We build toys under contract for a big toy brand, and they want a talking robot for children of eight and up. It drives around on wheels, takes commands from a phone over Bluetooth, records and plays back voice messages, and lights up its eyes. A child must also be able to program it without the phone. It comes ready built. The head and arms should pose like a figure's and stay where they're put, with the head turning at least 40 degrees each way. Plan on 60,000 a year.

Keep it under 200 mm tall and under 650 g with cells. It runs at 6 V on ordinary household cells, and a set should last two hours of driving. I want at least 0.15 m/s on a hard floor, and speech you can follow across a living room. Kids will hold the wheels while it drives and twist them by hand, and that mustn't break anything. It will also fall off tables, say 750 mm, and an arm should take a 10 N push or pull at the fingertips. It has to pass EN 71 and EN 62115. The cells must only come out with a tool, and nothing may get lost when the battery compartment is open.

The brand reopens our price every year, so aim for a works cost of 13 euros without cells, and don't tie us to a special part that only one firm makes. Repairs come back to us too, so a failed motor or board should come out without cutting or desoldering.

---

**What the robot must withstand**

I size everything at the limit of 650 g, a weight of 6.4 N. Setting off at 0.7 m/s² takes 0.46 N. If drag is a tenth of the weight, that adds 0.64 N. On wheels of 38 mm radius this is 1.1 × 0.038 / 2 = 0.02 N m each.

Hands are harsher than driving. Fingers pulling 20 N at the rim put 0.76 N m into a wheel. I also allow a 20 N push on the head and an 80 N tug on a wheel. The arms get the brief's 10 N at the fingertips.

**Two wheels and a tail**

Four driven wheels would need more gears and would scrub in every turn. Two driven wheels steer by speed difference, and a small roller carries the rest. The roller goes behind, because the cells must lie between it and the axle. Four AA cells side by side take 58 mm, which would push the belly far forward.

AAA cells would be smaller, but two motors at 0.3 A each empty about 1 Ah in 1.7 hours. AA cells hold about 2 Ah, or some three hours. Laid flat, they end 36 mm above the floor and leave the tail above them for the board.

The mass centre then lies an estimated 12 mm behind the axle and 61 mm up. The tail lifts at 9.81 × 12 / 61 = 1.9 m/s². The motor bridge's PWM therefore ramps each start and stop over 0.3 s, which is 0.22 / 0.3 = 0.7 m/s².

**A drive that a child can hold still**

A 130-size motor turns at 12,500 rpm, so it needs about 200 to 1. With 12-tooth pinions and 40-tooth wheels, four spur stages give only 123 to 1. A worm on a 24-tooth wheel, then 12 to 30 and 12 to 40, gives 200 in three. The worm also turns the drive through a right angle, so the motor lies fore and aft and the case is 18.6 mm wide, apart from its mounting bosses. Two motors end to end across the body, each 25 mm long with a 9 mm shaft, would need 68 mm where there are about 67.

The price is friction: I expect a third of the power to get through. At 0.05 N m per wheel the motor gives 0.05 / (200 × 0.33) = 0.76 mN m, against 3.6 at stall. On a level floor, at 0.02 N m, the wheel turns at about 55 rpm, or 0.22 m/s.

This worm can't be driven backwards, so a twisted wheel would load the last gear with 0.76 / 0.010 = 76 N. Four acetal fingers in twelve flutes of the wheel slip at 0.15 N m and cap this at 15 N. A tyre carrying half the weight skids at 0.12 N m or less, so the clutch holds in normal driving.

The output gear runs in bores of the case. The axle passes through the chassis wall with 0.25 mm of room all round, so the wall backs it up in a knock.

**Joints without motors**

Driven arms would add a motor and gears at each joint, and 13 euros doesn't carry that. The joints are posed by hand, with standard rubber rings for friction.

Each shoulder is a 12 mm ball, followed by an upright hinge and an elbow. The fingertips reach about 100 mm from the ball. At the 6 mm stem, 10 N gives about 0.95 N m and 46 MPa. Acetal yields near 60, while ABS would break. The sharp corner at the ball, left out of that sum, needs a radius before release. The head turns on a 7.1 mm spigot, and a peg in a curved slot stops it at 45 degrees.

**Sound, light and keys**

A 28 mm speaker faces forward behind a belly grille. Inside the head it would compete with the lamps and the neck screw for room. The microphone sits in the chest. One 56 × 54 mm board lies on the tail's slope, where six keys are easy to reach.

The neck's middle is taken by its screw, so the eye wires run in a loose loop from the back of the head to the board. A cable tie inside the head takes a pull. All five plugs are reached from outside with the body closed, and the battery's plug belongs to a larger series that fits no other socket.

**Plastics and moulds for 60,000**

At this volume moulding suits the body and the gears. Walls are mostly 1.5 to 2 mm, with draft along each pull. ABS makes the shells. Acetal makes the axles, arm links, clutch and gearbox cases. The worm wheel and output gear are PA6, running against acetal. The visor, the eye lens and the ear cup with the antenna are polycarbonate. Treads are TPE, stretched 2% on the rims. The battery door's strap is TPE too. The cell contacts are stamped brass.

The price aim also decides what is shared. Both gearboxes stand the same way round, with a mounting boss on each half, so one case and one lid serve both sides. Axles, hubs, shoulders and upper arms are shared too. Only the wheels, forearms and ear cups are handed. Motors, rings, screws, pins and plugs are common catalogue types.

**Building and repairing it**

1. Build the gearboxes, battery box, key cover, head and arms on the bench.
2. Lower the battery box and gearboxes into the chassis, screw them fast from below and from the sides, and fit the key cover.
3. Join head, chest and arms to the body shell, lower it until four hooks catch, and screw it fast.
4. Plug in sound and eyes, push in the axles, then fit wheels and hubs.
5. Load the cells, press the door's strap into the chassis and close the door.

A hub comes off when the axle's outer barbs are pinched, and the wheel follows. With the upper body off, the inner barbs are pinched between the gearboxes to free the axle. One screw then holds the gearbox.

With its screw undone, the battery door alone would come right off. A TPE strap therefore ties it to the chassis, with a plug at each end, and lies in a groove of the closed door. To free the cells, the door moves 60 mm forward, under the belly. Its plug is then 25 mm ahead of the chassis's and 9 mm below it, so the strap must reach √(25² + 9²) = 27 mm. It has 35.

**Check against the brief**

- Height under 200 mm: met, 181 mm at the antenna's tip.
- Mass under 650 g: not shown; the model states 550 g with cells, but the pieces' masses are still to be added up.
- 6 V on household cells: met, four AA.
- Two hours of driving: to be tested; about three estimated.
- 0.15 m/s: met by calculation at 6 V, 0.22 m/s; missed at 4 V, with the cells nearly empty, at about 0.14. A lower gear ratio must mend that, unless the buyer exempts spent cells.
- Head 40 degrees each way: met, 45.
- Head and arms stay put: to be tested, since ring friction varies.
- Held or twisted wheels: the clutch covers it; its slip torque is to be tested.
- My own loads, 20 N on the head and 80 N on a wheel: not shown; the neck's spigot is to be worked out, and the axle's barbs, meant to hold 100 N, are to be tested.
- 10 N at the fingertips: not shown; 46 MPa at the stem leaves out its sharp corner, and the sockets are to be tested. An arm forced against its stop yields at about 13 N, or sooner at that corner.
- 750 mm fall, EN 71, EN 62115 and speech across a room: to be tested.
- Cells only out with a tool: met, the door is screwed.
- Nothing lost with the compartment open: met; the screw stays in the door, and the strap keeps the door on the chassis, with 8 mm to spare for taking the cells out. How hard a pull its plugs stand is to be tested.
- Phone, keys, voice and eyes: outlined for the board; the circuit and firmware are to be tested.
- Repair without cutting or desoldering: met for gearboxes with motors, and for the board.
- No single-source parts: met for the mechanical parts, missed for the board. Its chips need second sources that fit the same pads, to be worked out with the circuit; the model has no chips yet.
- 13 euros: not costed; parts, moulds and assembly must be priced first.

Some weak spots stay open. Nothing supports the robot ahead of the axle, so it can tip on its belly when it backs into a wall or drives down a slope near 11 degrees; it needs a skid there. There are no encoders, so programmed moves are timed and drift as the cells run down; the firmware must allow for their voltage. The tail roller skids in turns, and its cheeks clear the floor by only 3 mm, so deeper carpet will drag; the buyer has yet to say whether carpet counts. The eye wires are exposed to fingers, as are the plugs and wires on the key cover; they need a sleeve and a screwed lid.

design.py (build123d, millimetres) builds the pieces and their assembly, and ends with product, the parts list, where each made piece names the folder of its shop programs. Its other words: bodies: what moves as one, the first standing still; joins: how the copies of a body hold; joints: a tree, each at 0 in the pose drawn; holds_by: the pair that keeps a setting, or hand, or load; flexible: thin and springy; stops: copies that meet at the end of a range; couples: gears, screws, belts and cables; rolls: how it runs on the floor; cables: drawn only; order: each copy with the way it comes from, and how far; show: about six seconds of the product at work; along: threaded on before the wire is fixed; in_place: wound, tied or threaded where it sits; limbs: a latch, tab or flap that bends as part of its piece; yearly: how many are made in a year; spec: the ratings, loads, sizes and flows of such a product; turn: leaves its place by turning; drives: what moves each axis. Part 1 of 3:

FILE: design.py
"""Cyber Talk: a talking toy robot on two driven wheels and a tail wheel."""
import math
from functools import cache

from build123d import *


# ---------------------------------------------------------------- sizes: general
WALL = 2
DRAFT, RIB_DRAFT = 1, 0.7
SMALL, LARGE = 2.2, 2.6  # thread-forming screws
PILOT = {SMALL: 1.8, LARGE: 2.1}
CLEAR = {SMALL: 2.5, LARGE: 2.9}
BOSS = {SMALL: 4.8, LARGE: 5.6}
PEG_D, PLAY = 3, 0.2  # locating pegs, and the play of moulded fits
CORD = 1.5  # friction rings, squeezed by a fifth
GATE_FLAT = 0.4  # on the rims of hubs and ear caps, it keeps the gate's vestige off their recesses

# wheels
AXLE_Z = 38
WHEEL_X = 40  # inner edge of the rim
RIM_R, RIM_W = 36.5, 20
STRETCH, BEAD_H, BEAD_W = 0.75, 0.5, 2  # the tread is stretched 2% and lies between a bead and the rim's lip
WHEEL_FACE = [(36, 21), (23.5, 28.2), (9, 22.3)]  # radius and height of rim, ridge and dish
VANES, VANE_H, VANE_GAP = 18, 0.7, 1.2
VANE_LINE = [(8.6, 0), (24, -16), (30, -6), (35.6, 9)]  # radius and angle along a groove
HUB_HEAD_D, HUB_NECK, HUB_TOP, NOTCH_W = 11.4, 20, 22.5, 2
HUB_D, HUB_FOOT, HUB_LEDGE = 8.4, 4.2, 19.2
CROSS, CROSS_ARM, AXLE_D = 4.8, 1.8, 6
PRONG_L, BARB, NOSE = 7, 0.6, 1.8  # its forked ends go in at 10 N; their square barbs hold 100 N until they are pinched
FLUTES, FLUTE_R, FLUTE_Z = 12, 9.6, 15  # slip clutch
FLUTE = [(0, 1), (0.55, 1.8)]  # height and half width of a flute's floor and crest
CLUTCH_R, CLUTCH_TOP, CLUTCH_FINGERS, CLUTCH_FINGER = 12.4, 18.5, 4, [(0, 0.95), (0.9, 2.25), (1.7, 2.25)]
TAIL_Y, TAIL_R, TAIL_W = 80, 8, 7

# gearbox, about the axle; worm, teeth and journals run in 0.3 g of PTFE grease for plastics, NLGI 2
MODULE, BACKLASH, SHIFT = 0.5, 0.07, 0.25
CLOSER = 0.1  # the spur gears' axes stand this much closer than nominal; under load their bearings' play takes it up
PINION_Z, WORM_WHEEL_Z, MIDDLE_Z, OUTPUT_Z = 12, 24, 30, 40  # 200 to 1
WORM_D, WORM_L = 6, 11
GEARBOX_X = 21
TRAIN_ANGLE = 160  # from the output gear to the middle gear
OUTPUT_SPAN, MIDDLE_SPAN = (MODULE * (PINION_Z + count) / 2 - CLOSER for count in (OUTPUT_Z, MIDDLE_Z))
MIDDLE_AT = (OUTPUT_SPAN * math.cos(math.radians(TRAIN_ANGLE)), OUTPUT_SPAN * math.sin(math.radians(TRAIN_ANGLE)))
WORM_WHEEL_AT = (MIDDLE_AT[0], MIDDLE_AT[1] + MIDDLE_SPAN)
MOTOR_AT = (WORM_WHEEL_AT[0] + 9.3, WORM_WHEEL_AT[1] + (MODULE * WORM_WHEEL_Z + WORM_D) / 2)  # front face
MOTOR_D, MOTOR_FLATS, MOTOR_L, MOTOR_BOSS, MOTOR_TAB = 20.1, 15.1, 25, 6.1, 6.6  # 130-size motor
WORM_FROM, WORM_BORE = 2.2, 1.98  # on a 2 mm shaft whose knurl of 2.1 isn't drawn
CASE_WALL, CASE_HALF, GEAR_HALF = 1.6, 9.3, 5.8
CASE_LOW, CASE_TOP, CASE_FRONT, CASE_REAR = -12.8, 36, -22.6, 24
CASE = [(CASE_FRONT, CASE_LOW, 4), (12.8, CASE_LOW, 12.7), (12.8, 2.5, 2), (CASE_REAR, 9, 3), (CASE_REAR, CASE_TOP, 2.5), (CASE_FRONT, CASE_TOP, 5)]
CASE_SCREWS = [(-17, -7.2), (-9.5, 32.4), (14.1, 10.4)]
MOUNT_AT, MOUNT_H = (-17.6, 31), 12.65  # a boss on each half; the outer one is screwed to the chassis
PIN_D, PIN_L, PIN_BORE, JOURNAL_D = 2, 16, 2.12, 7.8
GATE_R, GATE_RIB = 3.5, 1.8  # the compound gears are gated on a rib of the hub, outside the bosses that they run against

# chassis; side outlines are (y, z, corner radius)
SLOPE = 50  # of the tail
SEAM = [(-40.5, 0), (-40.5, 77.5, 39), (43, 77.5, 85), (43 + 77.5 / math.tan(math.radians(SLOPE)), 0)]  # wheel arch and tail, where the shell meets the chassis
CHASSIS_HALF, CHASSIS_FRONT, CHASSIS_REAR = 35, -39.5, 85
KEEL, FLOOR = 13, 19
UNDERSIDE = [(-44, 21), (-27, KEEL, 12), (36, KEEL, 40), (69, FLOOR), (90, FLOOR), (90, 90), (-44, 90)]
RECESS_Y = -2  # the floor steps up here for the battery door
CORNER_TOP = 49  # the front wall's corners end blunt here, before the seam thins them
TAIL_EAR = (78, 20)
TAIL_HOLE = 1.95  # for a 2 mm axle with a knurl of 2.2
FRONT_LUG = (24, -33, 23)  # screws into the torso front
SNAPS = [(-26.5, 56.5), (14, 63)]  # y and z at which the shell's hooks catch in windows of the chassis
GUIDES = [(44, 62), (76, 32)]  # tabs that keep the shell's tails on the chassis
TAB_W, TAB_T, TAB_NOSE, TAB_BARB = 8, 1.6, 3, 0.7
LOW_WINDOW, WINDOW_H = (-30.5, 27), 5.5
SNAP_ROOM = 0.25  # between a hook's barb and the top of its window

# battery box, for four AA cells (IEC LR6)
CELL_D, CELL_L, CELL_PITCH, CELL_Y, CELL_Z = 14.3, 50.3, 14.6, 20.5, 29
BAY_HALF, BAY_WALL = 28.1, 1.6
OPENING_HALF = 27  # the chassis's floor reaches under the contacts and shuts them in
CELL_YS = [CELL_Y + i * CELL_PITCH for i in range(4)]
BAY_Y = (CELL_YS[0] - CELL_PITCH / 2 - 0.1, CELL_YS[-1] + CELL_PITCH / 2 + 0.1)
BAY_TOP = CELL_Z + CELL_PITCH / 2 + 0.1
CONTACT_T, CONTACT_TOP, CONTACT_W, TAG_W, TAG_L = 0.4, 7, 10, 3.4, 5.7
CONTACT_FOOT = FLOOR + WALL + 0.1 - CELL_Z
LANCE_W, LANCE_L, LANCE_ROOT, LANCE_RISE = 1.6, 9, 5, 3.6  # a tongue that catches in a slit of the box; its rise in degrees
LANCE_X = {True: 0, False: 3.35}  # on a bridge and on an end contact
DIMPLE_D, DIMPLE_H = 1.8, 1  # it meets the shortest plus pole with 0.4 to spare, and stays 0.5 short of a reversed cell
SPRING_D, SPRING_WIRE, SPRING_FREE = 5, 0.5, 7.5
SPRING_L = 2 * (BAY_HALF - CONTACT_T) - DIMPLE_H - CELL_L
BAY_SCREWS = [(-15, 76), (15, 76)]
DOOR_T, DOOR_SCREW_Y, DOOR_BOSS, TONGUE_X = 1.7, 8.5, 2.5, 7
DOOR_THREAD, DOOR_CLEAR, NUT_D, NUT_L = 3, 3.4, 4, 4  # a captive M3 screw in a brass insert
DOOR_WAIST, RING_D, RING_T = 2.3, 6, 0.6  # a DIN 6799 ring slides on the screw's waist and keeps it in the door
RING_SEAT = FLOOR - DOOR_T - DOOR_BOSS + 1.3
STRAP_X, STRAP_YS, STRAP_W, STRAP_T = 9.5, (7, 42), 5, 0.7  # it ties the door to the chassis; its plugs stand at these y, in chassis and door
STRAP_HOLE, STRAP_HEAD = 3, 4.4  # the plugs' soft heads are squeezed through their holes
FUSE_W, FUSE_L, FUSE_T, FUSE_PITCH, FUSE_LEG = 8.9, 10, 3, 5.1, 6  # it lies on the box, one leg in the plus contact's tag

# body shell
SHELL_HALF, ARCH_HALF, ARCH_H = 33, 38.5, 6.5
ARCH_STEP = (1, 9.5)  # a second step over the arch's front half: its height off the wall, and above the seam
DECK, BULKHEAD_Y, HOOD_Y = 103, -27.5, 66
ROOF = [(BULKHEAD_Y, 40), (BULKHEAD_Y + 0.6, 92, 4), (-14, DECK, 6), (16, DECK, 22), (90, 64.5), (90, 40)]
COVER_SCREW = (48, 76)
FRONT_SCREWS = [(-20, 69.5), (20, 69.5)]
YOKE_Z, YOKE_SEAT, YOKE_SCREW_X, YOKE_HALF = 80, 92.5, 11, 9
BULKHEAD = [(27, 64), (29.5, 70.5), (32.2, 70.5), (32.2, 81)]  # it leaves the front hooks free
LEAD_HOLE = (-9, 7, 85.5, 93.5, 3)  # in the bulkhead, for the plug of speaker and microphone
CLIP_AT, CLIP_GAP = (8, 36, 88), 1.9  # two ribs under the roof pinch their four wires

# torso front; the chest is bowed about an upright axis behind it
BOW_Y = 205
CHEST = [(-54.2, 16), (-45.9, 51.3), (-45.7, 55.8), (-45, 56.1), (-45.4, 58.5), (-40.7, 71.5, 10), (-35.2, 89.5, 8), (-27.5, 100, 25), (-13, 109.7, 45), (30, 117), (30, 16)]
CHEST_IN = [(-52.2, 15.5), (-43.7, 51.5), (-43.3, 55), (-40.8, 59), (-40.6, 64.5), (-38.6, 71.5, 10), (-33.4, 88.6, 6), (-26.1, 98.5, 23), (-12.3, 107.8, 43), (32, 115.3), (32, 15.5)]
FRONT = [(26, 20), (38.3, 28.4), (40.2, 48), (34.3, 54), (31, 57), (31, 64), (33, 73), (36.5, 89), (37.2, 91.5), (44.8, 93), (45.8, 103), (39.3, 107.5), (38, 108), (38, 125)]
SHOULDER_END = 9
BELLY_PLATE, BELLY_H = [(45, 19), (45, 53.9), (26, 53.9), (21.7, 40.2), (17.8, 38.5), (8.9, 23.9)], 1.2  # a shield round the grille
BELLY_FACET = [(10, 18), (18.3, 32.5), (44, 44.8), (44, 18)]
WAIST = [(36, 55), (36, 64), (17.1, 62.7), (14.2, 55)]
WAIST_FLOOR = [(-46.4, 54.5), (-46.2, 55.5), (-42.4, 59.6), (-43.3, 64.5), (0, 64.5), (0, 54.5)]
SHOULDER_CREASE = [(-19, 107.8), (-13.7, 107.9), (-12.7, 110.5), (-19, 110.5)]
SHOULDER_PAD = [(37.3, 91.8), (32.3, 96.5), (33.6, 107.7), (49, 107.7), (49, 91.8)]
GRILLE_Z, GRILLE_PITCH, GRILLE_SLOT = 44.6, 3.25, 1.6
GRILLE_HALF = [20, 21, 9.7, 9.7, 13, 10.8, 8.6]
SPEAKER_D, SPEAKER_Y, SPEAKER_Z = 28, -44, 36.5
MIC_D, MIC_H, MIC_AT = 6, 2.7, (-5, -31.5, 90)
INSERT_SCREWS, INSERT_SEAT = [(-5.5, 79), (5.5, 79)], -35.2
CUP_D, CUP_FLOOR = 8.2, 1.6  # cups that take another piece's screw boss
PROP_X = 25  # ribs that rest the shoulders on the deck

# chest insert: y, z, half width and height above the chest
INSERT = [(-41.1, 70, 13, 3), (-38.3, 79.5, 14.8, 3.1), (-34.6, 89, 16.6, 3.3), (-28.2, 98, 18, 4), (-20, 104.7, 19, 5), (-10, 109.6, 19.5, 5.8), (0, 112, 19.7, 6), (SHOULDER_END + 0.3, 113.5, 19.8, 5.6)]
COLLAR_HALF, COLLAR_Z = 12.1, 97.5

# neck and head
NECK = [(1, -19.5), (11.7, -13.3), (11.7, 16)]
NECK_LOUVRES = [(113.6, -18.7), (116, -18.2)]  # z and y of their steps
NECK_TOP, SPIGOT_D, SPIGOT_TOP = 120.8, 7.1, 127.2
NECK_SCREWS = [(-3.5, -8), (3.5, 8)]
NECK_TURN, STOP_R, STOP_D = 45, 10, 4.4
HEAD_WALL, HEAD_HALF, HEAD_REAR, HEAD_SEAM = 1.8, 36.2, 27, 144
VISOR_Y, VISOR_R, VISOR_T, VISOR_HALF, VISOR_Z = -31, 90, 1.5, 33.9, (126.2, 157.2)
BROW_Y, BROW_R = -38.6, 66
CROWN = [(-40, 153.2, 152), (-34, 159, 156.8), (-26, 162.4, 159), (-12, 164.6, 159.7), (0, 165, 159.8), (14, 164.4, 159.7), (29, 160.8, 157.5)]  # y, z in the middle, z at the edge
JAW = [(-36, 117.6, 120.3), (-22, 119.3, 121), (-15, 121, 121.4), (14, 121, 121.4), (29, 130, 130.4)]  # y, z in the middle, z at the chamfer
BROW = [(0, 154.3), (5.9, 155.2), (6.6, 151.8), (20, 153.8), (33.3, 157)]
CHIN = [(4.6, 127.2), (7.2, 129.6), (20, 130.7), (33.3, 132.2)]
CHEEK = [(-28.4, 158), (-25.6, HEAD_SEAM), (-29.3, 133), (-25.8, 127)]
CHEEK_BLADES = {1: [(-24, HEAD_SEAM), (-25.8, HEAD_SEAM), (-31.3, 153.5, 1), (-30.6, 156, 1), (-27.5, 157.3), (-24, 157.3)], -1: [(-24, HEAD_SEAM), (-25.8, HEAD_SEAM), (-27.8, 142.8), (-31.3, 133.5, 1.5), (-28.5, 130.8), (-24, 130.8)]}  # on crown and jaw
FOREHEAD, PANEL_DEPTH = (26, -26, -31.5, -18), 0.35  # x and y of its tips, y of its front and rear edge
MARGIN_X, MARGIN_DEPTH = 28.5, 0.5  # the crown's middle stands above its margins
FIN_PANEL = [(28, 147), (41.7, 147), (47, 152.3), (48.3, 160.8, 6), (45.1, 169.6), (36.7, 159.3), (28, 158.4)]
FIN = [(18, 126.5), (34, 135.7), (41, HEAD_SEAM), (48.3, 151.6), (49.7, 161, 8), (45, 172.3, 0.5), (36, 160.6), (18, 159)]
POD_HALF, POD_REAR, POD_Z = 16, 44, (140.5, 156.5)
POD_RIB = (10, 11.3, 26, 35)
LEAD_AT = (7.5, 36)
TIE_AT = (LEAD_AT[0], 26, 147.5)
HEAD_SCREWS, TOWER_TOP = [(-25, 3), (25, 3)], 151
EYE_X, EYE_R, PUPIL_R, LAMP_Y = 18.2, 8.3, 5.2, -7.5
GUIDE = [(3.8, 0), (3.95, 7), (EYE_R, 18.5), (EYE_R + 0.1, 25)]  # a light guide: radius, and distance ahead of the lamp's flange
GUIDE_HOLLOW = [(0.2, 9.3), (PUPIL_R - 0.3, 18), (PUPIL_R - 0.15, 25)]  # its polished cone throws the beam outward, past the pupil
BAND_Y, BAND_T = (-7.5, 6), 2
BAND_SCREWS, BAND_SEAT = [(-14, 0), (14, 0)], 159.4
EAR_Z, EAR_R, EAR_H, CAP_R, CAP_SEAT = 145.5, 18.5, 7, 12.3, 5.2
CAP_BOSS = [(6, -1.9), (8, -3.4), (CAP_R - 0.9, -3.1), (CAP_R - 0.9, 2.7), (8, 3), (6, 1.5)]  # at each end of the cap's bar
EAR_PEGS = [(-15.6, 4), (15.6, 4)]
HOOK_AT, HOOK_W, HOOK_T, HOOK_L, HOOK_BARB = (6.7, 5), 4.5, 1.4, 7.2, 0.6  # the cap's hooks reach through the cup into the crown
ANTENNA = [(-1, 15), (8.5, 35.8, 0.6), (13.5, 35.8, 1), (16.3, 32.5, 1), (12.5, 11)]  # y and z from the ear's centre
BOOM = [(2.3, -12, -9, 90), (2.3, -19.5, -15, 89), (2.3, -23, -17.2, 87), (2, -26.6, -18.4, 74), (0.9, -29.4, -19, 52), (-1.2, -31.3, -19.2, 30), (-4, -32.2, -19.3, 16), (-21.6, -36, -20.3, 13)]  # out, y, z, and the heading in plan

# arms, about the shoulder ball
BALL_X, BALL_Z, BALL_D, STEM_D, BALL_DIP = 25, 90, 12, 6, 1.6
BALL_RING, BALL_CORD, BALL_RING_X = 5, 2, 5.83  # a rubber ring, squeezed by a sixth, presses the ball into its seat
KNUCKLE, ELBOW, WRIST_X, WRIST_R = (27, 14), (53.5, 9.5), 39.6, 3.6
CRANK_HALF, LINK_HALF = 2.7, 3.3
KNUCKLE_R, KNUCKLE_EYE, EYE_D = 4, (6.5, 11.5), 10.6
SWING_RANGE = {1: (-118, 49), -1: (-97, 37)}
TURN_RANGE = {1: (-134, 38), -1: (-126, 38)}  # of the shoulder, from where the arm meets the wheel to where it meets the chest or the wheel again
ELBOW_RANGE = (-73, 21)
KNUCKLE_D, END_PLAY, KNUCKLE_WASHER = 6, 0.15, (2.7, 8, 0.8)  # the spigot bears 1.3 N m, as the ball's stem does
ELBOW_D, COLLAR_D, LUG_R, LUG_W = 6, 8.8, 6.6, 4
KNUCKLE_SEAT, ELBOW_SEAT = KNUCKLE_D + 1.6 * CORD, ELBOW_D + 1.6 * CORD
ARM_WALL = 1.6
CORE_D = 2.6  # the ball's stem and the elbow peg are hollow
FOREARM = [(9, 7.5, 5.8, 10.3), (-35, 16.8, 12, 20.6), (-55, 16.4, 10.5, 22)]  # y, half width, height and depth from the crease
FINGER_X, FINGER_W, FINGER_L = 5.2, 7.8, 9
ARM_PANELS = [[(7, -37, 1.5), (8.8, -48, 2), (6.5, -51.5, 1)], [(2.4, -4, 1.2), (3.2, -12), (4.5, -12.3), (6.6, -32.5, 1)]]  # raised, on the cuff and behind it
BLISTER = (-3.6, 3.6, -47.5, -37.8, 3.5)
LEDGE_FROM, LEDGE_W = -14, 0.9  # the hull stands out under the crease, toward the elbow
ARM_SCREWS, ARM_SPIGOT = [(0, -11), (0, -47)], 0.8
POSE = {1: (-8, -7, -12, 9), -1: (-8, -3, -9, 18)}  # left and right: shoulder about x, y and z, and the elbow

# main board and key cover, on the tail's slope; the board's x is the robot's -x
BOARD_AT, BOARD_W, BOARD_L, BOARD_T = (67.6, 51.3), 56, 54, 1.6
BOARD_NOTCH = (21.3, -19)
BOARD_SCREWS = [(-24.5, 23.5), (24.5, 23.5), (-17.5, -23.5), (17.5, -23.5)]
KEYS = [(x, y) for y in (2.5, -6.5) for x in (-11, 0, 11)]
KEY_D, MAT_Z, MAT_T = 6.4, 4.45, 1
TACT_H, TACT_PLAY, TACT_TRAVEL, KEY_ROOT = 5, 0.3, 0.25, 5.5  # tactile switches 6 x 6 x 5
SWITCH_AT, SWITCH_TRAVEL, SWITCH_PIN = (-7, -22.5), 2.5, 0.9
PH = {"name": "PH", "pitch": 2, "end": 1.95, "depth": 4.5, "height": 6, "mated": 8, "row": 0.55, "hole": 0.75}  # JST's top-entry sockets; the pins' row lies off the housing's middle
XH = {"name": "XH", "pitch": 2.5, "end": 2.45, "depth": 5.75, "height": 7, "mated": 9.8, "row": 0.525, "hole": 1}  # the battery's plug fits no other socket
SOCKETS = {"battery": (8, -20.1, 0, 2, XH), "left motor": (-23.5, -1, 90, 2, PH), "right motor": (23.5, -1, 90, 2, PH), "sound": (-18.3, 11.2, 0, 4, PH), "eyes": (-7, 11.2, 0, 3, PH)}  # x, y, angle, ways, series
WIRE_WAYS = {"battery": (0, -6), "left motor": (-2.9, 8.5), "right motor": (2.9, 8.5)}  # from each socket to the notch that its wires come through
COVER_HALF, COVER_END, COVER_TOP, COVER_LOW, COVER_WALL = 30.5, 29.2, 7, -2, 1.5
COVER_SCREWS, COVER_PILOT = [(-26, -23.8), (26, -23.8)], 5.5
KEYPAD_PEGS = [(-5.5, -2), (5.5, -2)]

# cable tie 2.5 x 100 on the lamps' wires
CABLE_TIE_BUNDLE = 2.4  # diameter of the bundle that it is drawn round
CABLE_TIE_W = 2.5  # strap width
CABLE_TIE_T = 1  # strap thickness
CABLE_TIE_HEAD_L = 5  # head length, along the strap
CABLE_TIE_HEAD_W = 4.7  # width over all, across the head or its screw eye
CABLE_TIE_HEAD_H = 3.6  # head height, outward from the bundle
CABLE_TIE_HOLE = 0  # screw hole in the eye, 0 without one
CABLE_TIE_EYE_T = 0  # thickness of the eye, 0 without one

SIDE = Plane.YZ  # sketches in y and z, extruded along +x
FACE = Plane.XZ  # sketches in x and z, extruded along -y
BOARD = Plane((0, *BOARD_AT), x_dir=(-1, 0, 0), z_dir=(0, math.sin(math.radians(SLOPE)), math.cos(math.radians(SLOPE))))
ADD, CUT, KEEP = Mode.ADD, Mode.SUBTRACT, Mode.INTERSECT


# ---------------------------------------------------------------- features
def lean(height, draft=DRAFT):
    return abs(height) * math.tan(math.radians(draft))


def rect(x0, x1, y0, y1, r=0):
    return [(x0, y0, r), (x1, y0, r), (x1, y1, r), (x0, y1, r)]


def flipped(corners, side=-1):
    return [(side * c[0], *c[1:]) for c in corners]


def both(half):
    """A symmetric outline from its right half."""
    return list(half) + [c for c in flipped(half)[::-1] if c[0]]


def outline(corners, grow=0):
    """A closed wire through corners (x, y) or (x, y, radius), offset outward by grow."""
    points = [Vector(c[0], c[1]) for c in corners]
    turn = math.copysign(1, sum(a.cross(b).Z for a, b in zip(points, points[1:] + points[:1])))
    runs = []
    for i, p in enumerate(points):
        a, b = (p - points[i - 1]).normalized(), (points[(i + 1) % len(points)] - p).normalized()
        p = p + (a + b).cross(Vector(0, 0, turn)) * (grow / (1 + a.dot(b)))
        if len(corners[i]) > 2 and corners[i][2]:
            r = max(corners[i][2] + grow * turn * math.copysign(1, a.cross(b).Z), 0.2)
            half = math.acos(a.dot(b)) / 2
            runs.append((p - a * r * math.tan(half), p + (b - a).normalized() * r * (1 / math.cos(half) - 1), p + b * r * math.tan(half)))
        else:
            runs.append((p,))
    edges = []
    for run, after in zip(runs, runs[1:] + runs[:1]):
        edges += [Edge.make_three_point_arc(*run)] if len(run) > 1 else []
        edges.append(Edge.make_line(run[-1], after[0]))
    return Wire(edges)


def lofted(sections, on=Plane.XY, ruled=True):
    """A solid through (height, wire) sections."""
    return Solid.make_loft([on.offset(h) * wire for h, wire in sections], ruled)


def pad(corners, z0, z1, draft=DRAFT, on=Plane.XY, grow=0):
    """An outline at z0, extruded to z1 and narrowing by its draft."""
    if not draft:
        return Solid.extrude(on.offset(z0) * Face(outline(corners, grow)), on.z_dir * (z1 - z0))
    return lofted([(z0, outline(corners, grow)), (z1, outline(corners, grow - lean(z1 - z0, draft)))], on)


def across(corners, x0=-60, x1=60, grow=0):
    """A side outline extruded along x."""
    return pad(corners, x0, x1, 0, SIDE, grow)


def block(x0, x1, y0, y1, z0, z1):
    return pad(rect(x0, x1, y0, y1), z0, z1, 0)


def turned(corners, at=(0, 0), on=Plane.XY):
    """A section of (radius, height) corners, revolved."""
    return on * Pos(*at) * Solid.revolve(Plane.XZ * Face(outline(corners)), 360, Axis.Z)


def post(at, d, z0, z1, draft=0, on=Plane.XY):
    """A round post or hole, d across at z0."""
    return turned([(0, z0), (d / 2, z0), (d / 2 - lean(z1 - z0, draft), z1), (0, z1)], at, on)


def peg(at, d, z0, z1, on=Plane.XY):
    """A post with a lead-in chamfer at z1."""
    return turned([(0, z0), (d / 2, z0), (d / 2, z1 - math.copysign(0.5, z1 - z0)), (d / 2 - 0.35, z1), (0, z1)], at, on)


def bore(at, d, z0, z1, on=Plane.XY, draft=0):
    """A hole with a lead-in chamfer at its mouth z0, d across at half its depth."""
    way, r, taper = math.copysign(0.3, z1 - z0), d / 2, lean(z1 - z0, draft) / 2
    return turned([(0, z0 - way), (r + taper + 0.6, z0 - way), (r + taper, z0 + way), (r - taper, z1), (0, z1)], at, on)


def pilot(at, screw, z0, z1, on=Plane.XY):
    """The cored hole in which a screw forms its thread."""
    return bore(at, PILOT[screw], z0, z1, on, 0.6)


def cup_holes(at, seat, on=Plane.XY):
    """The hollow of a cup, and the hole in its floor; a small boss stands in it at the height seat."""
    return [post(at, BOSS[SMALL] + PLAY, seat, seat + 10, -DRAFT, on), post(at, CLEAR[SMALL], seat - 3, seat + 1, on=on)]


def gate_flat(r, z0, z1):
    """Cut from a rim of radius r, on -y."""
    return block(-r, r, -r - 1, GATE_FLAT - r, z0, z1)


def mirrored(part):
    return part.mirror(Plane.YZ)


def pair(part):
    return [part, mirrored(part)]


def common(first, *others):
    for other in others:
        first = Compound(list(first.intersect(other).solids()))
    return first


def less(first, *others):
    return Compound(list(Compound(first.solids()).cut(*others).solids()))


def cross(size=CROSS, arm=CROSS_ARM, wider=0):
    s, a = size / 2, arm / 2
    return both([(a, -s), (a, -a), (s + wider, -a), (s + wider, a), (a, a), (a, s)])


def polar(r, angle):
    return (r * math.cos(math.radians(angle)), r * math.sin(math.radians(angle)))


# ---------------------------------------------------------------- wheels
def wheel_form(inset=0):
    (r0, z0), (r1, z1), (r2, z2) = WHEEL_FACE
    if not inset:
        return turned([(0, 0), (RIM_R + BEAD_H, 0), (RIM_R + BEAD_H, BEAD_W - 0.2), (RIM_R, BEAD_W), (RIM_R, RIM_W), (RIM_R + 1, RIM_W + 0.1), (RIM_R + 1, z0 - 0.2), (r0, z0), (r1, z1), (r2, z2), (0, z2)])
    return turned([(0, -1), (RIM_R - inset + 0.15, -1), (RIM_R - inset - 0.1, z0 - inset * 0.5), (r1, z1 - inset * 1.1), (r2, z2 - inset), (0, z2 - inset)])


def flutes():
    """The ring of flutes in which the clutch's fingers lie."""
    flute = [(FLUTE_R + h, way * w) for way in (-1, 1) for h, w in FLUTE[::way]]
    return [polar(math.hypot(u, v), math.degrees(math.atan2(v, u)) + 360 * k / FLUTES) for k in range(FLUTES) for u, v in flute]


@cache
def make_left_wheel():
    (r0, z0), (r1, z1), (r2, z2) = WHEEL_FACE
    pitch = 360 / VANES
    edge = [[Vector(polar(r, -a + k * pitch + way * math.degrees(VANE_GAP * (1.25 if r > r1 else 1) / 2 / r))) for r, a in VANE_LINE] for k, way in ((0, 1), (1, -1))]
    edge[1][3] *= 0.975  # each vane ends in a slant
    with BuildPart() as wheel:
        add(wheel_form())
        with BuildSketch() as vane:
            with BuildLine():
                Polyline(edge[0][1], edge[0][0], edge[1][0], edge[1][1])
                ThreePointArc(*edge[0][1:])
                ThreePointArc(*edge[1][1:])
                Line(edge[0][3], edge[1][3])
            make_face()
            fillet(vane.vertices().sort_by_distance((0, 0))[-2:], 0.4)
        skin = turned([(r0 + 0.5, z0 - 1), (r0 + 0.5, z0 + VANE_H - 0.3), (r1, z1 + VANE_H), (r2 - 1, z2 + VANE_H - 0.4), (r2 - 1, z2 - 1), (r1, z1 - 0.7)])
        blade = extrude(amount=40, mode=Mode.PRIVATE)
        add(common(skin, Compound([blade.rotate(Axis.Z, k * pitch + 3) for k in range(VANES)])))
        add(wheel_form(1.8), mode=CUT)
        add([lofted([(z, outline(flutes(), grow)) for z, grow in ((FLUTE_Z - 0.5, -0.4), (FLUTE_Z, 0), (21.6, lean(21.6 - FLUTE_Z, 0.6)))]), turned([(0, 19), (9.4, 19), (9.5, 22), (9.3, 25.6, 0.7), (0, 25.6)])])
        add(post((0, 0), 15.8, FLUTE_Z - 1, HUB_NECK - 1.8, DRAFT), mode=CUT)
        add(post((0, 0), HUB_D + 3, HUB_FOOT + 0.1, HUB_NECK - 1, -0.6))  # the tube that turns on the hub when the clutch slips
        add([bore((0, 0), HUB_HEAD_D + 0.5, 25.6, HUB_NECK - 0.1, draft=DRAFT), post((0, 0), HUB_D + PLAY, HUB_NECK, 0, 0.6)], mode=CUT)
        add(pad(rect(-NOTCH_W / 2, NOTCH_W / 2, -8, 8), HUB_TOP, 26, -3), mode=CUT)  # two notches in the ring
    return wheel.part


def make_right_wheel():
    with BuildPart() as wheel:
        add(make_left_wheel())
        mirror(about=Plane.YZ, mode=Mode.REPLACE)
    return wheel.part


def make_tread():
    r = RIM_R - STRETCH
    with BuildPart() as tread:  # stretched on the rim
        with BuildSketch(Plane.XZ):
            add(Face(outline([(r + BEAD_H, 0.2), (AXLE_Z, 0.2, 0.6), (AXLE_Z, RIM_W, 0.4), (r, RIM_W), (r, BEAD_W + 0.2), (r + BEAD_H, BEAD_W)])))
        revolve(axis=Axis.Z)
    return tread.part


def cross_hole(mouth, end, wider=0):
    """For the axle, with a lead-in at its mouth."""
    return lofted([(z, outline(cross(wider=wider), grow)) for z, grow in ((mouth - 0.1, 0.4), (mouth + 0.3, 0.03 + lean(end - mouth, 0.55)), (end, 0.03))])


def hub_pockets():
    """In which the axle's barbs catch."""
    return pair(pad(rect(0.8, CROSS / 2 + BARB + 0.2, -2, 2, 0.5), HUB_LEDGE, HUB_TOP + 0.1, -DRAFT))


def make_hub():
    with BuildPart() as hub:
        add([post((0, 0), HUB_D, HUB_NECK, HUB_FOOT, 0.6), turned([(0, HUB_NECK), (HUB_HEAD_D / 2, HUB_NECK), (HUB_HEAD_D / 2, HUB_TOP, 0.6), (0, HUB_TOP)])])
        add([cross_hole(HUB_FOOT, HUB_LEDGE + NOSE + 0.2), *hub_pockets(), gate_flat(HUB_HEAD_D / 2, HUB_FOOT, HUB_TOP + 1)], mode=CUT)
    return hub.part


def make_clutch():
    """Keyed on the axle; its fingers ride out of the wheel's flutes at 0.15 N m, so that a hand on the wheel can't strip the gears."""
    finger = [(FLUTE_R + 0.02 + h, way * w) for way in (-1, 1) for h, w in CLUTCH_FINGER[::way]]
    with BuildPart() as clutch:
        with BuildSketch():
            Circle(CLUTCH_R)
        extrude(amount=WALL)
        add(post((0, 0), HUB_D + 2, WALL, HUB_FOOT - 0.1, DRAFT))
        with PolarLocations(0, CLUTCH_FINGERS):
            add(pad(finger, WALL, CLUTCH_TOP, 0.6, grow=lean(FLUTE_Z - WALL, 0.6)))
        add(cross_hole(0, HUB_FOOT, BARB + 0.1), mode=CUT)  # the barbs pass through
    return clutch.part


def make_cross_axle():
    """In the wheel's coordinates; one pair of barbs catches behind the output gear, the other in the hub."""
    s, a = CROSS / 2, CROSS_ARM / 2
    inner, collar, outer = GEARBOX_X - CASE_HALF - WHEEL_X - END_PLAY, GEARBOX_X + CASE_HALF - WHEEL_X + END_PLAY, HUB_LEDGE + 0.1
    barb = [(s, 0), (s + BARB, 0), (s + BARB, 0.55), (s - 0.2, NOSE)]
    with BuildPart() as axle:
        with BuildSketch(FACE):
            add(Face(outline(both([(x, inner - z) for x, z in barb[::-1]] + [(x, outer + z) for x, z in barb]))))
        extrude(amount=a, both=True)
        add(across(both([(s - 1, inner + PRONG_L), (s, inner + PRONG_L + 1), (s, outer - PRONG_L - 1), (s - 1, outer - PRONG_L)]), -a, a))
        add([pad(rect(-a - 0.05, a + 0.05, z0, z1, 0.8), -3, 3, 0, FACE) for z0, z1 in ((inner - 4, inner + PRONG_L - 0.1), (outer - PRONG_L + 0.1, outer + 4))], mode=CUT)  # forks
        add(common(pad(cross(AXLE_D + 1, CROSS_ARM + 0.6), collar, -0.1, 0), post((0, 0), AXLE_D, collar, -0.1)))
        add([post((0, 0), AXLE_D, z0, z1) for z0, z1 in ((collar, collar + 1.2), (-6.8, -4.6), (-1.6, -0.1))])  # shoulders, and the journal that the chassis backs up
    return axle.part


def make_tail_wheel():
    half = TAIL_W / 2
    with BuildPart() as wheel:
        with BuildSketch(Plane.XZ):
            rim = [(PIN_D / 2 + 0.1, half + 0.3), (2.5, half + 0.3), (2.7, 1), (5.6, 1), (5.8, half), (TAIL_R - 0.25, half, 1.2)]
            add(Face(outline(rim + [(TAIL_R, 0)] + [(r, -z, *more) for r, z, *more in rim[::-1]])))
        revolve(axis=Axis.Z)
    return wheel.part


# ---------------------------------------------------------------- gearbox
def teeth(count, shift, z0, z1):
    """An involute spur gear of 20 degrees, with a tooth on +x."""
    pitch, alpha = MODULE * count / 2, math.radians(20)
    base, tip, root = pitch * math.cos(alpha), pitch + MODULE * (0.95 + shift), pitch - MODULE * (1.3 - shift)
    involute = lambda r: math.tan(a := math.acos(min(base / r, 1))) - a
    half = lambda r: math.degrees((MODULE * (math.pi / 2 + 2 * shift * math.tan(alpha)) - BACKLASH) / 2 / pitch + involute(pitch) - involute(r))
    radii, edges = (root, (root + tip) / 2, tip), []
    for k in range(count):
        mid = 360 * k / count
        up, down = ([polar(r, mid + way * half(r)) for r in radii] for way in (-1, 1))
        edges += [Edge.make_three_point_arc(*up), Edge.make_line(up[2], down[2]), Edge.make_three_point_arc(*down[::-1]), Edge.make_line(down[0], polar(root, mid + 360 / count - half(root)))]
    return Solid.extrude(Pos(0, 0, z0) * Face(Wire(edges)), (0, 0, z1 - z0))


def gate_rib(z0, z1):
    return pad(rect(0, GATE_R + GATE_RIB / 2, -GATE_RIB / 2, GATE_RIB / 2, 0.5), z0, z1)


def make_output_gear():
    end = CASE_HALF
    with BuildPart() as gear:
        add(teeth(OUTPUT_Z, -SHIFT, -5.4, -1.6))
        add(turned([(0, -end), (JOURNAL_D / 2, -end), (JOURNAL_D / 2, -GEAR_HALF), (4.5, -GEAR_HALF), (4.5, -1.6), (4.4, GEAR_HALF), (JOURNAL_D / 2, GEAR_HALF), (JOURNAL_D / 2, end), (0, end)]))
        add(turned([(4.7, -1), (4.9, -3), (7.4, -3), (7.6, -1)]), mode=CUT)  # web
        mouth = [(z, outline(cross(), grow)) for z, grow in ((end + 0.1, 0.11), (1.9, 0.03))]
        add(lofted(mouth + [(-z, wire) for z, wire in mouth[::-1]]), mode=CUT)
    return gear.part


def make_middle_gear():
    with BuildPart() as gear:
        add(teeth(PINION_Z, SHIFT, -GEAR_HALF, -1))
        add(turned([(0, -1), (3.65, -1), (3.7, 2.2), (2.5, 2.2), (2.5, GEAR_HALF), (0, GEAR_HALF)]))
        add(teeth(MIDDLE_Z, -SHIFT, 2.2, GEAR_HALF - 0.5))
        add(gate_rib(GEAR_HALF - 0.5, GEAR_HALF))
        add([post((0, 0), PIN_BORE, 0, way * 6, -0.6) for way in (1, -1)], mode=CUT)
    return gear.part


def make_worm_wheel():
    with BuildPart() as gear:
        add(teeth(WORM_WHEEL_Z, 0, -1.5, 1.5))
        add(teeth(PINION_Z, SHIFT, 1.5, GEAR_HALF))
        add(post((0, 0), 4.8, -1.5, -GEAR_HALF, DRAFT))
        add(gate_rib(-1.5, -GEAR_HALF))
        Hole(PIN_BORE / 2)
    return gear.part


def make_worm():
    """One right-hand start; at z = 0 the groove is centred on +x."""
    lead, tip, root = math.pi * MODULE, WORM_D / 2 + MODULE, WORM_D / 2 - 1.25 * MODULE
    half = lambda r: lead / 4 + BACKLASH * 0.7 + (r - WORM_D / 2) * math.tan(math.radians(20))
    section = Plane.XZ * Face(outline([(root, -half(root)), (tip + 0.1, -half(tip + 0.1)), (tip + 0.1, half(tip + 0.1)), (root, half(root))]))
    groove = Solid.sweep(section, Wire([Edge.make_helix(lead, lead, WORM_D / 2)]), is_frenet=True)
    with BuildPart() as worm:
        add(Rot(0, 0, 37) * turned([(0, 0), (root - 0.1, 0), (tip, 1.2), (tip, WORM_L - 1.2), (root - 0.1, WORM_L), (0, WORM_L)]))  # chamfered, so that the thread ends blunt
        for k in range(-1, math.ceil(WORM_L / lead) + 1):
            add(Pos(0, 0, k * lead) * groove, mode=CUT)
        add(bore((0, 0), WORM_BORE, 0, WORM_L + 1), mode=CUT)
    return worm.part


def case_half(way):
    """What case (way = -1) and lid (1) share; the seam lies at z = 0."""
    floor, (my, mz) = way * (CASE_HALF - CASE_WALL), MOTOR_AT
    shaft = Plane((my, mz, 0), x_dir=(0, 1, 0), z_dir=(1, 0, 0))
    with BuildPart() as half:
        add(pad(CASE, 0, way * CASE_HALF))
        add(pad(CASE, -way * 0.1, floor, grow=-CASE_WALL), mode=CUT)
        add([pad(rect(y - 0.7, y + 0.7, mz - 11, CASE_TOP - 1), way * 8, 0, RIB_DRAFT) for y in (my - 0.8,)])  # bulkhead
        add([pad(rect(y - 0.7, y + 0.7, mz - 11.6, CASE_TOP - 1), way * 8, way * 1.5, RIB_DRAFT) for y in (my + 4, my + 17)])  # cradles
        add(common(post((0, 0), MOTOR_D + 0.1, 0, MOTOR_L, on=shaft), block(-50, 50, -50, 50, -MOTOR_FLATS / 2 - 0.05, MOTOR_FLATS / 2 + 0.05)), mode=CUT)
        add(post((0, 0), MOTOR_BOSS + 0.1, -3, MOTOR_L + 4, on=shaft), mode=CUT)
        add([block(my + MOTOR_L - 1, CASE_REAR + 1, mz + z - 1.2, mz + z + 1.2, -1.5, 1.5) for z in (-MOTOR_TAB, MOTOR_TAB)], mode=CUT)  # terminals
        add([post(at, d, way * 8, way * (GEAR_HALF + 0.2), DRAFT) for at, d in (((0, 0), JOURNAL_D + 3), (MIDDLE_AT, 5), (WORM_WHEEL_AT, 5))])
        add(bore((0, 0), JOURNAL_D + PLAY, way * (GEAR_HALF + 0.2), way * 10), mode=CUT)
        add([bore(at, PIN_D + 0.05, way * (GEAR_HALF + 0.2), way * (PIN_L / 2 + 0.1 * (way > 0))) for at in (MIDDLE_AT, WORM_WHEEL_AT)], mode=CUT)
        add([post(at, BOSS[SMALL], 0, way * 8, -RIB_DRAFT) for at in CASE_SCREWS] + [post(MOUNT_AT, BOSS[SMALL], way * MOUNT_H, way * (CASE_HALF - 0.5), -DRAFT)])
        add(pilot(MOUNT_AT, SMALL, way * MOUNT_H, way * 7), mode=CUT)
    return half.part


def make_gearbox_case():
    with BuildPart() as case:
        add(case_half(-1))
        add([pilot(at, SMALL, 0, -7.8) for at in CASE_SCREWS], mode=CUT)
    return case.part


def make_gearbox_lid():
    with BuildPart() as lid:
        add(case_half(1))
        add([post(at, CLEAR[SMALL] - 0.1, CASE_HALF, 0, -0.6) for at in CASE_SCREWS], mode=CUT)
    return lid.part


# ---------------------------------------------------------------- chassis and battery box
CHASSIS_PLAN = rect(-CHASSIS_HALF, CHASSIS_HALF, CHASSIS_FRONT, CHASSIS_REAR, 3)
SPEAKER_GAP = rect(-29, 29, -50, -35)


@cache
def chassis_form(inset=0):
    tub = common(pad(CHASSIS_PLAN, KEEL - 1, 85, -RIB_DRAFT, grow=-inset), across(UNDERSIDE, grow=-inset))
    half = CHASSIS_HALF - WALL + 0.2 if not inset else 50
    return less(tub, pad(rect(-half, half, RECESS_Y - inset, 99), FLOOR + inset, 5, -DRAFT))


def cover_boss(at):
    """Where a screw of the key cover enters the chassis."""
    return BOARD * Pos(*at, COVER_LOW)


def chassis_holes():
    """Holes across the pull, on the left: windows, axle journal, ear, the gearbox's screw and the tail wheel's axle."""
    windows = [across(rect(y - TAB_W / 2 - 0.3, y + TAB_W / 2 + 0.3, z - WINDOW_H, z + SNAP_ROOM), 31, 45) for y, z in [*SNAPS, LOW_WINDOW]]
    return [*windows, post((0, AXLE_Z), AXLE_D + 0.5, 31, 45, on=SIDE), post(TAIL_EAR, 5, 33.9, 45, on=SIDE), post((MOUNT_AT[0], AXLE_Z + MOUNT_AT[1]), CLEAR[SMALL], 31, 45, on=SIDE), post((TAIL_Y, TAIL_R), TAIL_HOLE, 0, 45, on=SIDE)]


@cache
def chassis_blank():
    """The chassis as moulded."""
    top = FLOOR + WALL
    lx, ly, lz = FRONT_LUG
    with BuildPart() as chassis:
        add(chassis_form())
        add(pair(common(post(TAIL_EAR, 12, 30, 40, on=SIDE), pad(rect(33.35, 40, 60, 90), KEEL - 1, FLOOR + 0.5, -2), pad(CHASSIS_PLAN, KEEL - 1, 30, -RIB_DRAFT, grow=-0.05))))  # ears
        add(chassis_form(WALL), mode=CUT)
        add(across(SEAM), mode=KEEP)
        add(pad(SPEAKER_GAP, 19.8, 70, -DRAFT), mode=CUT)
        add(pad(SPEAKER_GAP, CORNER_TOP, 70, -RIB_DRAFT, grow=4.2), mode=CUT)
        # seats of the gearboxes
        seat = across([(y, z + AXLE_Z, r) for y, z, r in CASE], grow=0.05)
        for side in (1, -1):
            ribs = [pad(rect(side * x - 0.85, side * x + 0.85, CASE_FRONT - 2.4, 10), KEEL + 1, 31, 0.6) for x in (GEARBOX_X - 5, GEARBOX_X + 5)]
            add([common(less(rib, seat), chassis_form(1)) for rib in ribs])
        inner, outer = GEARBOX_X - CASE_HALF - 0.1, GEARBOX_X + CASE_HALF + 0.1
        add(pair(common(pad(rect(inner - 1.7, inner + 0.1, CASE_SCREWS[0][0] + 3.5, -5.5), KEEL + 1, 34, 0.6), chassis_form(1))))  # behind the screw heads' way down
        add(pair(common(pad(rect(outer - 0.15, CHASSIS_HALF - 0.5, -11, -9), KEEL + 1, 52, 0.6), chassis_form(1))))
        # screws into the torso front
        add(pair(common(post((lx, ly), 8.4, lz, KEEL, -DRAFT), chassis_form(1))))
        add(pair(post((lx, ly), 5, lz - WALL, 10, -DRAFT)) + pair(post((lx, ly), CLEAR[SMALL], 10, 30)), mode=CUT)
        # battery window
        add(block(-OPENING_HALF, OPENING_HALF, *BAY_Y, FLOOR - 1, top + 0.5), mode=CUT)
        add([post(at, CLEAR[LARGE], FLOOR - 1, top + 1) for at in BAY_SCREWS] + [post((0, DOOR_SCREW_Y), DOOR_CLEAR, FLOOR - 1, top + 1), post((STRAP_X, STRAP_YS[0]), STRAP_HOLE, FLOOR - 1, top + 1)], mode=CUT)
        # fork of the tail wheel
        cheek = [(TAIL_Y - 6.2, FLOOR + 1), (TAIL_Y - 5.2, 3, 4.2), (TAIL_Y + 4.3, 3, 4.2), (TAIL_Y + 4.8, FLOOR + 1)]
        add(pair(common(across(cheek), pad(rect(TAIL_W / 2 + 0.45, PIN_L / 2 - 0.6, 60, 99), FLOOR + 1, 0, 0.7))))
        add([part for hole in chassis_holes() for part in pair(hole)], mode=CUT)
        # posts of the key cover
        for at in COVER_SCREWS:
            x, y, _ = cover_boss(at).position
            add(common(pad(rect(x - 2.3, x + 2.3, BAY_Y[1] + BAY_WALL + 0.6, CHASSIS_REAR - 1), top - 1, 45, RIB_DRAFT), across(SEAM)))
    return chassis.part


def make_chassis():
    r, floor = PILOT[SMALL] / 2, COVER_LOW - COVER_PILOT
    with BuildPart() as chassis:
        add(chassis_blank())
        add([turned([(0, 0), (r, 0), (r, floor), (0, floor - 0.55)], at, BOARD) for at in COVER_SCREWS], mode=CUT)
    return chassis.part


def bay_form(inset=0):
    y0, y1, r = BAY_Y[0] - BAY_WALL, BAY_Y[1] + BAY_WALL, CELL_PITCH / 2 + BAY_WALL
    low, top, half = FLOOR + WALL, BAY_TOP + BAY_WALL, BAY_HALF + BAY_WALL
    return common(across([(y0 - 0.33, low - 9), (y1 + 0.33, low - 9), (y1, top, r), (y0, top, r)], grow=-inset), pad(rect(-half - 0.2, half + 0.2, 0, 99), low - bool(inset), top + 1, RIB_DRAFT, grow=-inset))


CONTACTS = [(1, sum(CELL_YS[:2]) / 2, True), (1, sum(CELL_YS[2:]) / 2, True), (-1, sum(CELL_YS[1:3]) / 2, True), (-1, CELL_YS[0], False), (-1, CELL_YS[3], False)]  # end, y, bridges two cells

def lance_slits():
    """In the box's end walls, open upward; the lances stand on their floors."""
    floor = CELL_Z + LANCE_ROOT - LANCE_L - 0.1
    return [pad(flipped(rect(BAY_HALF + 0.1, BAY_HALF + 4, at - LANCE_W / 2 - 0.4, at + LANCE_W / 2 + 0.4), end), floor, 45, -0.6) for end, y, bridge in CONTACTS for at in [y - end * LANCE_X[bridge]]]


@cache
def make_battery_box():
    low = FLOOR + WALL
    with BuildPart() as box:
        add(bay_form())
        add([post(at, BOSS[LARGE], low, low + 8.5, RIB_DRAFT) for at in BAY_SCREWS] + [post((0, DOOR_SCREW_Y), 2 * NUT_D, low, low + 7.6, RIB_DRAFT)])
        add([pad(rect(x - 0.9, x + 0.9, BAY_Y[1], y), low, low + 7, RIB_DRAFT) for x, y in BAY_SCREWS])
        add(common(bay_form(BAY_WALL), pad(rect(-BAY_HALF + 1.7, BAY_HALF - 1.7, 0, 99), low - 1, 50, RIB_DRAFT)), mode=CUT)
        add(lance_slits(), mode=CUT)
        for end, y, bridge in CONTACTS:
            half = (CONTACT_W + CELL_PITCH * bridge) / 2
            add(pad(flipped(rect(BAY_HALF - 0.62, BAY_HALF + 0.18, y - half - 0.3, y + half + 0.3), end), low - 1, CELL_Z + CONTACT_TOP + 0.05, 0.6), mode=CUT)
            add(pad(flipped(rect(BAY_HALF - 3, BAY_HALF - 0.2, y - half + 1, y + half - 1), end), low - 1, CELL_Z + 4.5, RIB_DRAFT), mode=CUT)
            if not bridge:
                add(pad(rect(-BAY_HALF - 0.15, -BAY_HALF + 2.4, y - TAG_W / 2 - 0.3, y + TAG_W / 2 + 0.3), CELL_Z + 4, 45, 0.6), mode=CUT)
        add([pad(rect(-20, 20, y + CELL_PITCH / 2 - 0.65, y + CELL_PITCH / 2 + 0.65), BAY_TOP + 0.5, CELL_Z + 3.2) for y in CELL_YS[:3]])
        add([block(x - 3.4, x + 3.4, BAY_Y[1] - 1, BAY_Y[1] + 3, low - 1, low + 1.6) for x in (-TONGUE_X, TONGUE_X)], mode=CUT)
        add([pilot(at, LARGE, low, low + 7) for at in BAY_SCREWS] + [post((0, DOOR_SCREW_Y), NUT_D, low, low + NUT_L + 2)], mode=CUT)
    return box.part


STRAP_PLAN = rect(STRAP_X - STRAP_W / 2, STRAP_X + STRAP_W / 2, STRAP_YS[0] - STRAP_W / 2, STRAP_YS[1] + STRAP_W / 2, 2.4)


def make_battery_door():
    low, end, top = FLOOR - DOOR_T, BAY_Y[1], FLOOR + WALL
    with BuildPart() as door:
        with BuildSketch(Plane.XY.offset(low)):
            add(Face(outline(both([(STRAP_X + 3.9, DOOR_SCREW_Y - 5.4, 3), (STRAP_X + 4.5, BAY_Y[0] - 1.5), (BAY_HALF + 1.5, BAY_Y[0] - 1.5, 2), (BAY_HALF + 1.5, end - 0.15, 1)]))))
        extrude(amount=DOOR_T)
        add(post((0, DOOR_SCREW_Y), RING_D + 3.6, low, low - DOOR_BOSS, DRAFT))
        add([post((0, DOOR_SCREW_Y), DOOR_CLEAR, 10, FLOOR), post((0, DOOR_SCREW_Y), RING_D + 0.6, RING_SEAT, FLOOR, -DRAFT)], mode=CUT)  # the ring's pocket
        plug = (STRAP_X, STRAP_YS[1])
        add(post(plug, STRAP_HEAD + 4, low, low - DOOR_BOSS, DRAFT))  # a collar keeps fingers off the strap's plug
        add([pad(STRAP_PLAN, FLOOR - STRAP_T - 0.1, FLOOR + 0.1, -DRAFT, grow=PLAY), post(plug, STRAP_HOLE, 10, FLOOR), post(plug, STRAP_HEAD + 1.2, FLOOR - STRAP_T - WALL, 14, -DRAFT)], mode=CUT)
        tongue = [(end - 1.7, FLOOR - 0.5), (end - 0.3, FLOOR - 0.5), (end - 0.3, top + 0.1), (end + 1.6, top + 0.1), (end + 1.6, top + 0.9), (end + 1, top + 1.3), (end - 1.65, top + 1.3)]
        add([common(across(tongue), pad(rect(x - 3, x + 3, 0, 99), low, 25, RIB_DRAFT)) for x in (-TONGUE_X, TONGUE_X)])
        add([block(x - 0.6, x + 0.6, BAY_Y[0] + 2.6, end - 4, FLOOR - 0.5, CELL_Z - CELL_D / 2 - 0.1) for x in (-14, 14)])  # ribs under the cells
    return door.part


def make_door_strap():
    """Lies in the door's groove; one plug points up into the chassis's floor, the other down into the door."""
    neck, head = STRAP_HOLE / 2 - 0.1, STRAP_HEAD / 2
    plug = [(0, -0.3), (neck, -0.3), (neck, WALL), (head, WALL), (head, WALL + 0.4), (head - 1, WALL + 1.4), (0, WALL + 1.4)]
    with BuildPart() as strap:
        add(pad(STRAP_PLAN, FLOOR - STRAP_T, FLOOR, 0))
        for y, face, way in zip(STRAP_YS, (FLOOR, FLOOR - STRAP_T), (1, -1)):
            add(turned([(r, face + way * h) for r, h in plug], (STRAP_X, y)))
    return strap.part


BRIDGE_PLATE = rect(-(CONTACT_W + CELL_PITCH) / 2, (CONTACT_W + CELL_PITCH) / 2, CONTACT_FOOT, CONTACT_TOP, 1)
END_PLATE = both([(CONTACT_W / 2, CONTACT_FOOT, 1), (CONTACT_W / 2, CONTACT_TOP, 1), (TAG_W / 2, CONTACT_TOP, 0.3), (TAG_W / 2, CONTACT_TOP + TAG_L, 1)])
TAG_HOLE = ((0, CONTACT_TOP + TAG_L - 1.7), 1.5)
PILOT_HOLE = ((0, -6), 1.5)  # for the die
BRIDGE_DIMPLES, END_DIMPLES = [(-CELL_PITCH / 2, 0), (CELL_PITCH / 2, 0)], [(0, 0)]


def dimples(spots, z):
    """Embosses that meet a cell's pole or centre a spring."""
    return [post(at, DIMPLE_D + 2 * DIMPLE_H, z, z + DIMPLE_H, 45) for at in spots]


def lance(x):
    """The window that a lance is cut from, and its tongue, bent away from the cells."""
    half, tip, drop = LANCE_W / 2, LANCE_ROOT - LANCE_L + 0.05, lean(LANCE_L, LANCE_RISE)
    tongue = [(LANCE_ROOT, 0), (LANCE_ROOT, CONTACT_T), (tip, CONTACT_T - drop), (tip, -drop)]
    return block(x - half, x + half, LANCE_ROOT - LANCE_L, LANCE_ROOT, -1, 1), across(tongue, x - half + 0.03, x + half - 0.03)


def make_bridge_contact():
    window, tongue = lance(LANCE_X[True])
    with BuildPart() as plate:
        with BuildSketch():
            add(Face(outline(BRIDGE_PLATE)))
            with Locations(PILOT_HOLE[0]):
                Circle(PILOT_HOLE[1] / 2, mode=CUT)
        extrude(amount=CONTACT_T)
        add(window, mode=CUT)
        add(tongue)
        add(dimples(BRIDGE_DIMPLES, CONTACT_T))
        add(dimples(BRIDGE_DIMPLES, 0), mode=CUT)
    return plate.part


def make_end_contact():
    window, tongue = lance(LANCE_X[False])
    with BuildPart() as plate:
        with BuildSketch():
            add(Face(outline(END_PLATE)))
            with Locations(TAG_HOLE[0]):
                Circle(TAG_HOLE[1] / 2, mode=CUT)
        extrude(amount=CONTACT_T)
        add(window, mode=CUT)
        add(tongue)
        add(dimples(END_DIMPLES, CONTACT_T))
        add(dimples(END_DIMPLES, 0), mode=CUT)
    return plate.part


def make_contact_spring():
    with BuildPart() as spring:
        with BuildSketch():
            Circle(SPRING_D / 2)
            Circle(SPRING_D / 2 - SPRING_WIRE, mode=CUT)
        extrude(amount=SPRING_L)
    return spring.part


# ---------------------------------------------------------------- upper body
def bowed(profile, grow=0):
    """A side outline swung about the chest's axis."""
    axis = Axis((0, BOW_Y, 0), (0, 0, 1))
    return Solid.revolve((SIDE * Face(outline(profile, grow))).rotate(axis, -17), 34, axis)


@cache
def shell_form(inset=0):
    """The body shell as a closed cup: side walls, roof and the flared wheel arches."""
    roof = lofted([(x, outline(ROOF, g - inset)) for x, g in ((-34, -3), (-29.5 + inset / 2, 0), (29.5 - inset / 2, 0), (34, -3))], SIDE)
    walls = pad(rect(-SHELL_HALF, SHELL_HALF, -60, 99), 55, 110, 0.6, grow=-inset)
    hood = across([(-60, 50), (HOOD_Y + 0.6 + 20 * bool(inset), 50), (HOOD_Y + 20 * bool(inset), 80), (HOOD_Y, 110), (-60, 110)])
    flare = [(ARCH_HALF - 1.5 * inset, 1.2 - 0.9 * inset), (SHELL_HALF - 0.6 - inset * 0.8, ARCH_H - 0.9 * inset)]
    arches = lofted([(x, outline(SEAM, g)) for x, g in flipped(flare) + flare[::-1]], SIDE)
    return common(roof, walls, hood).fuse(arches)


def socket_ribs(z0, z1):
    """The two ribs that hold a shoulder ball and its friction ring."""
    ribs = [pad(rect(BALL_X + a, BALL_X + b, -YOKE_HALF, YOKE_HALF), z1, z0, -RIB_DRAFT) for a, b in ((-7.9, -4.7), (2.5, 4.5))]
    r, back = BALL_D / 2 + 0.03, BALL_X - BALL_RING_X - 0.44 * BALL_CORD
    ball, room = (Pos(BALL_X, 0, BALL_Z) * Solid.make_sphere(r + play).rotate(Axis.Y, 90) for play in (0, PLAY))
    backstops = [less(pad(rect(BALL_X - 5.5, BALL_X - 3.2, y - 0.7, y + 0.7), z1, z0, -RIB_DRAFT), room) for y in (-3.2, 3.2)]  # they take a hard push off the ring
    mouth = turned([(0, back), (BALL_RING / 2 + BALL_CORD + 0.05, back), (4.9, BALL_X + 3.2), (6, BALL_X + 4.9), (0, BALL_X + 4.9)], (0, BALL_Z), SIDE)
    return [part for rib in ribs + backstops for part in pair(less(less(rib, mouth), ball))]


def tab_face(z):
    """A little inside the chassis's side wall, at the height z."""
    return CHASSIS_HALF - WALL + lean(z - KEEL + 1, RIB_DRAFT) - 0.1


def seam_tab(y, z, barb=0):
    """Hangs from the wheel arch inside the chassis's wall, with a seat on that wall's edge."""
    x, top, tip = tab_face(z), YOKE_SEAT, z - TAB_NOSE
    catch = [(x + barb, z), (x + barb, z - 0.6)] if barb else []
    section = [(x - TAB_T - lean(top - tip, 0.6), top), (tab_face(top), top), (x, z), *catch, (x - 0.7, tip), (x - TAB_T, tip)]
    tab, seat = (pad(rect(x0, CHASSIS_HALF + 0.1, y - w / 2, y + w / 2), tip, top, -0.6) for x0, w in ((0, TAB_W), (x - 0.5, TAB_W + 2)))
    return [common(pad(section, -99, 99, 0, FACE), tab, across(SEAM, grow=4.4)), less(common(seat, across(SEAM, grow=3.6)), across(SEAM, grow=0.02))]


@cache
def make_body_shell():
    fin = common(pad(rect(SHELL_HALF - WALL - 0.3, SHELL_HALF - 0.1, -46, BULKHEAD_Y + 2), 62, 96, 0.6), block(0, 50, -50, 0, 50, 96))
    cx, cy, cz = CLIP_AT
    with BuildPart() as shell:
        add(shell_form())
        add(pair(fin))
        add(pair(less(common(pad(rect(SHELL_HALF - 1, SHELL_HALF + ARCH_STEP[0], -46, 0), 55, 90, 0.6), across(SEAM, grow=ARCH_STEP[1])), across(SEAM, grow=4))))
        add(shell_form(WALL), mode=CUT)
        add(pad(rect(-30.6, 30.6, -60, BULKHEAD_Y + 0.5), 45, 80, -0.1), mode=CUT)
        add(pad(rect(-COVER_HALF - 0.35, COVER_HALF + 0.35, HOOD_Y - 12, 120), 72, 20, -0.6), mode=CUT)  # opening of the key cover
        add(across(SEAM, grow=0.02), mode=CUT)
        add(across([(-60, 50), (0, 50), (20, 24), (86.5, 24), (86.2, 120), (-60, 120)]), mode=KEEP)
        add(less(block(-50, 50, -70, -15, 0, 120), bowed(CHEST_IN, -0.15)), mode=CUT)
        bulkhead = across([(BULKHEAD_Y, 65), (BULKHEAD_Y + WALL + 0.3, 65), (BULKHEAD_Y + WALL + 0.45, 80.2), (BULKHEAD_Y + 0.3, 80.2)])
        add(common(bulkhead, pad(both(BULKHEAD), 0, 40, 0, FACE)))
        add([less(common(rib, shell_form(1)), *pair(block(BALL_X, 35, -12, 12, YOKE_Z, BALL_Z + 3.3))) for rib in socket_ribs(DECK, BALL_Z)])  # the ball slips in under the outer rib
        add(pair(post((YOKE_SCREW_X, 0), BOSS[LARGE], YOKE_SEAT, DECK - 1, -RIB_DRAFT)))
        add(pair(pilot((YOKE_SCREW_X, 0), LARGE, YOKE_SEAT, DECK - 1.5)), mode=CUT)
        add([post(at, CLEAR[LARGE], DECK - 3, DECK + 1) for at in NECK_SCREWS], mode=CUT)
        add([part for tab in [*((y, z, TAB_BARB) for y, z in SNAPS), *GUIDES] for piece in seam_tab(*tab) for part in pair(piece)])
        add([common(pad(rect(x - 0.65, x + 0.65, cy - 3, cy + 3), DECK - 8, cz - 2, 0.6), shell_form(1)) for x in (cx - CLIP_GAP / 2 - 0.58, cx + CLIP_GAP / 2 + 0.58)])  # wire clip
        add(shell_holes(), mode=CUT)
    return shell.part


def shell_holes():
    """Holes across the pull: shoulders, the key cover's screws, the torso front's screws and the sound plug."""
    return [*pair(post((0, BALL_Z - 0.6), 15, 30, 45, on=SIDE)), *pair(post(COVER_SCREW, CLEAR[LARGE], 30, 45, on=SIDE)), *[post(at, CLEAR[LARGE], -BULKHEAD_Y - 7, 60, on=FACE) for at in FRONT_SCREWS], pad(rect(*LEAD_HOLE), -BULKHEAD_Y - 7, 60, 0, FACE)]
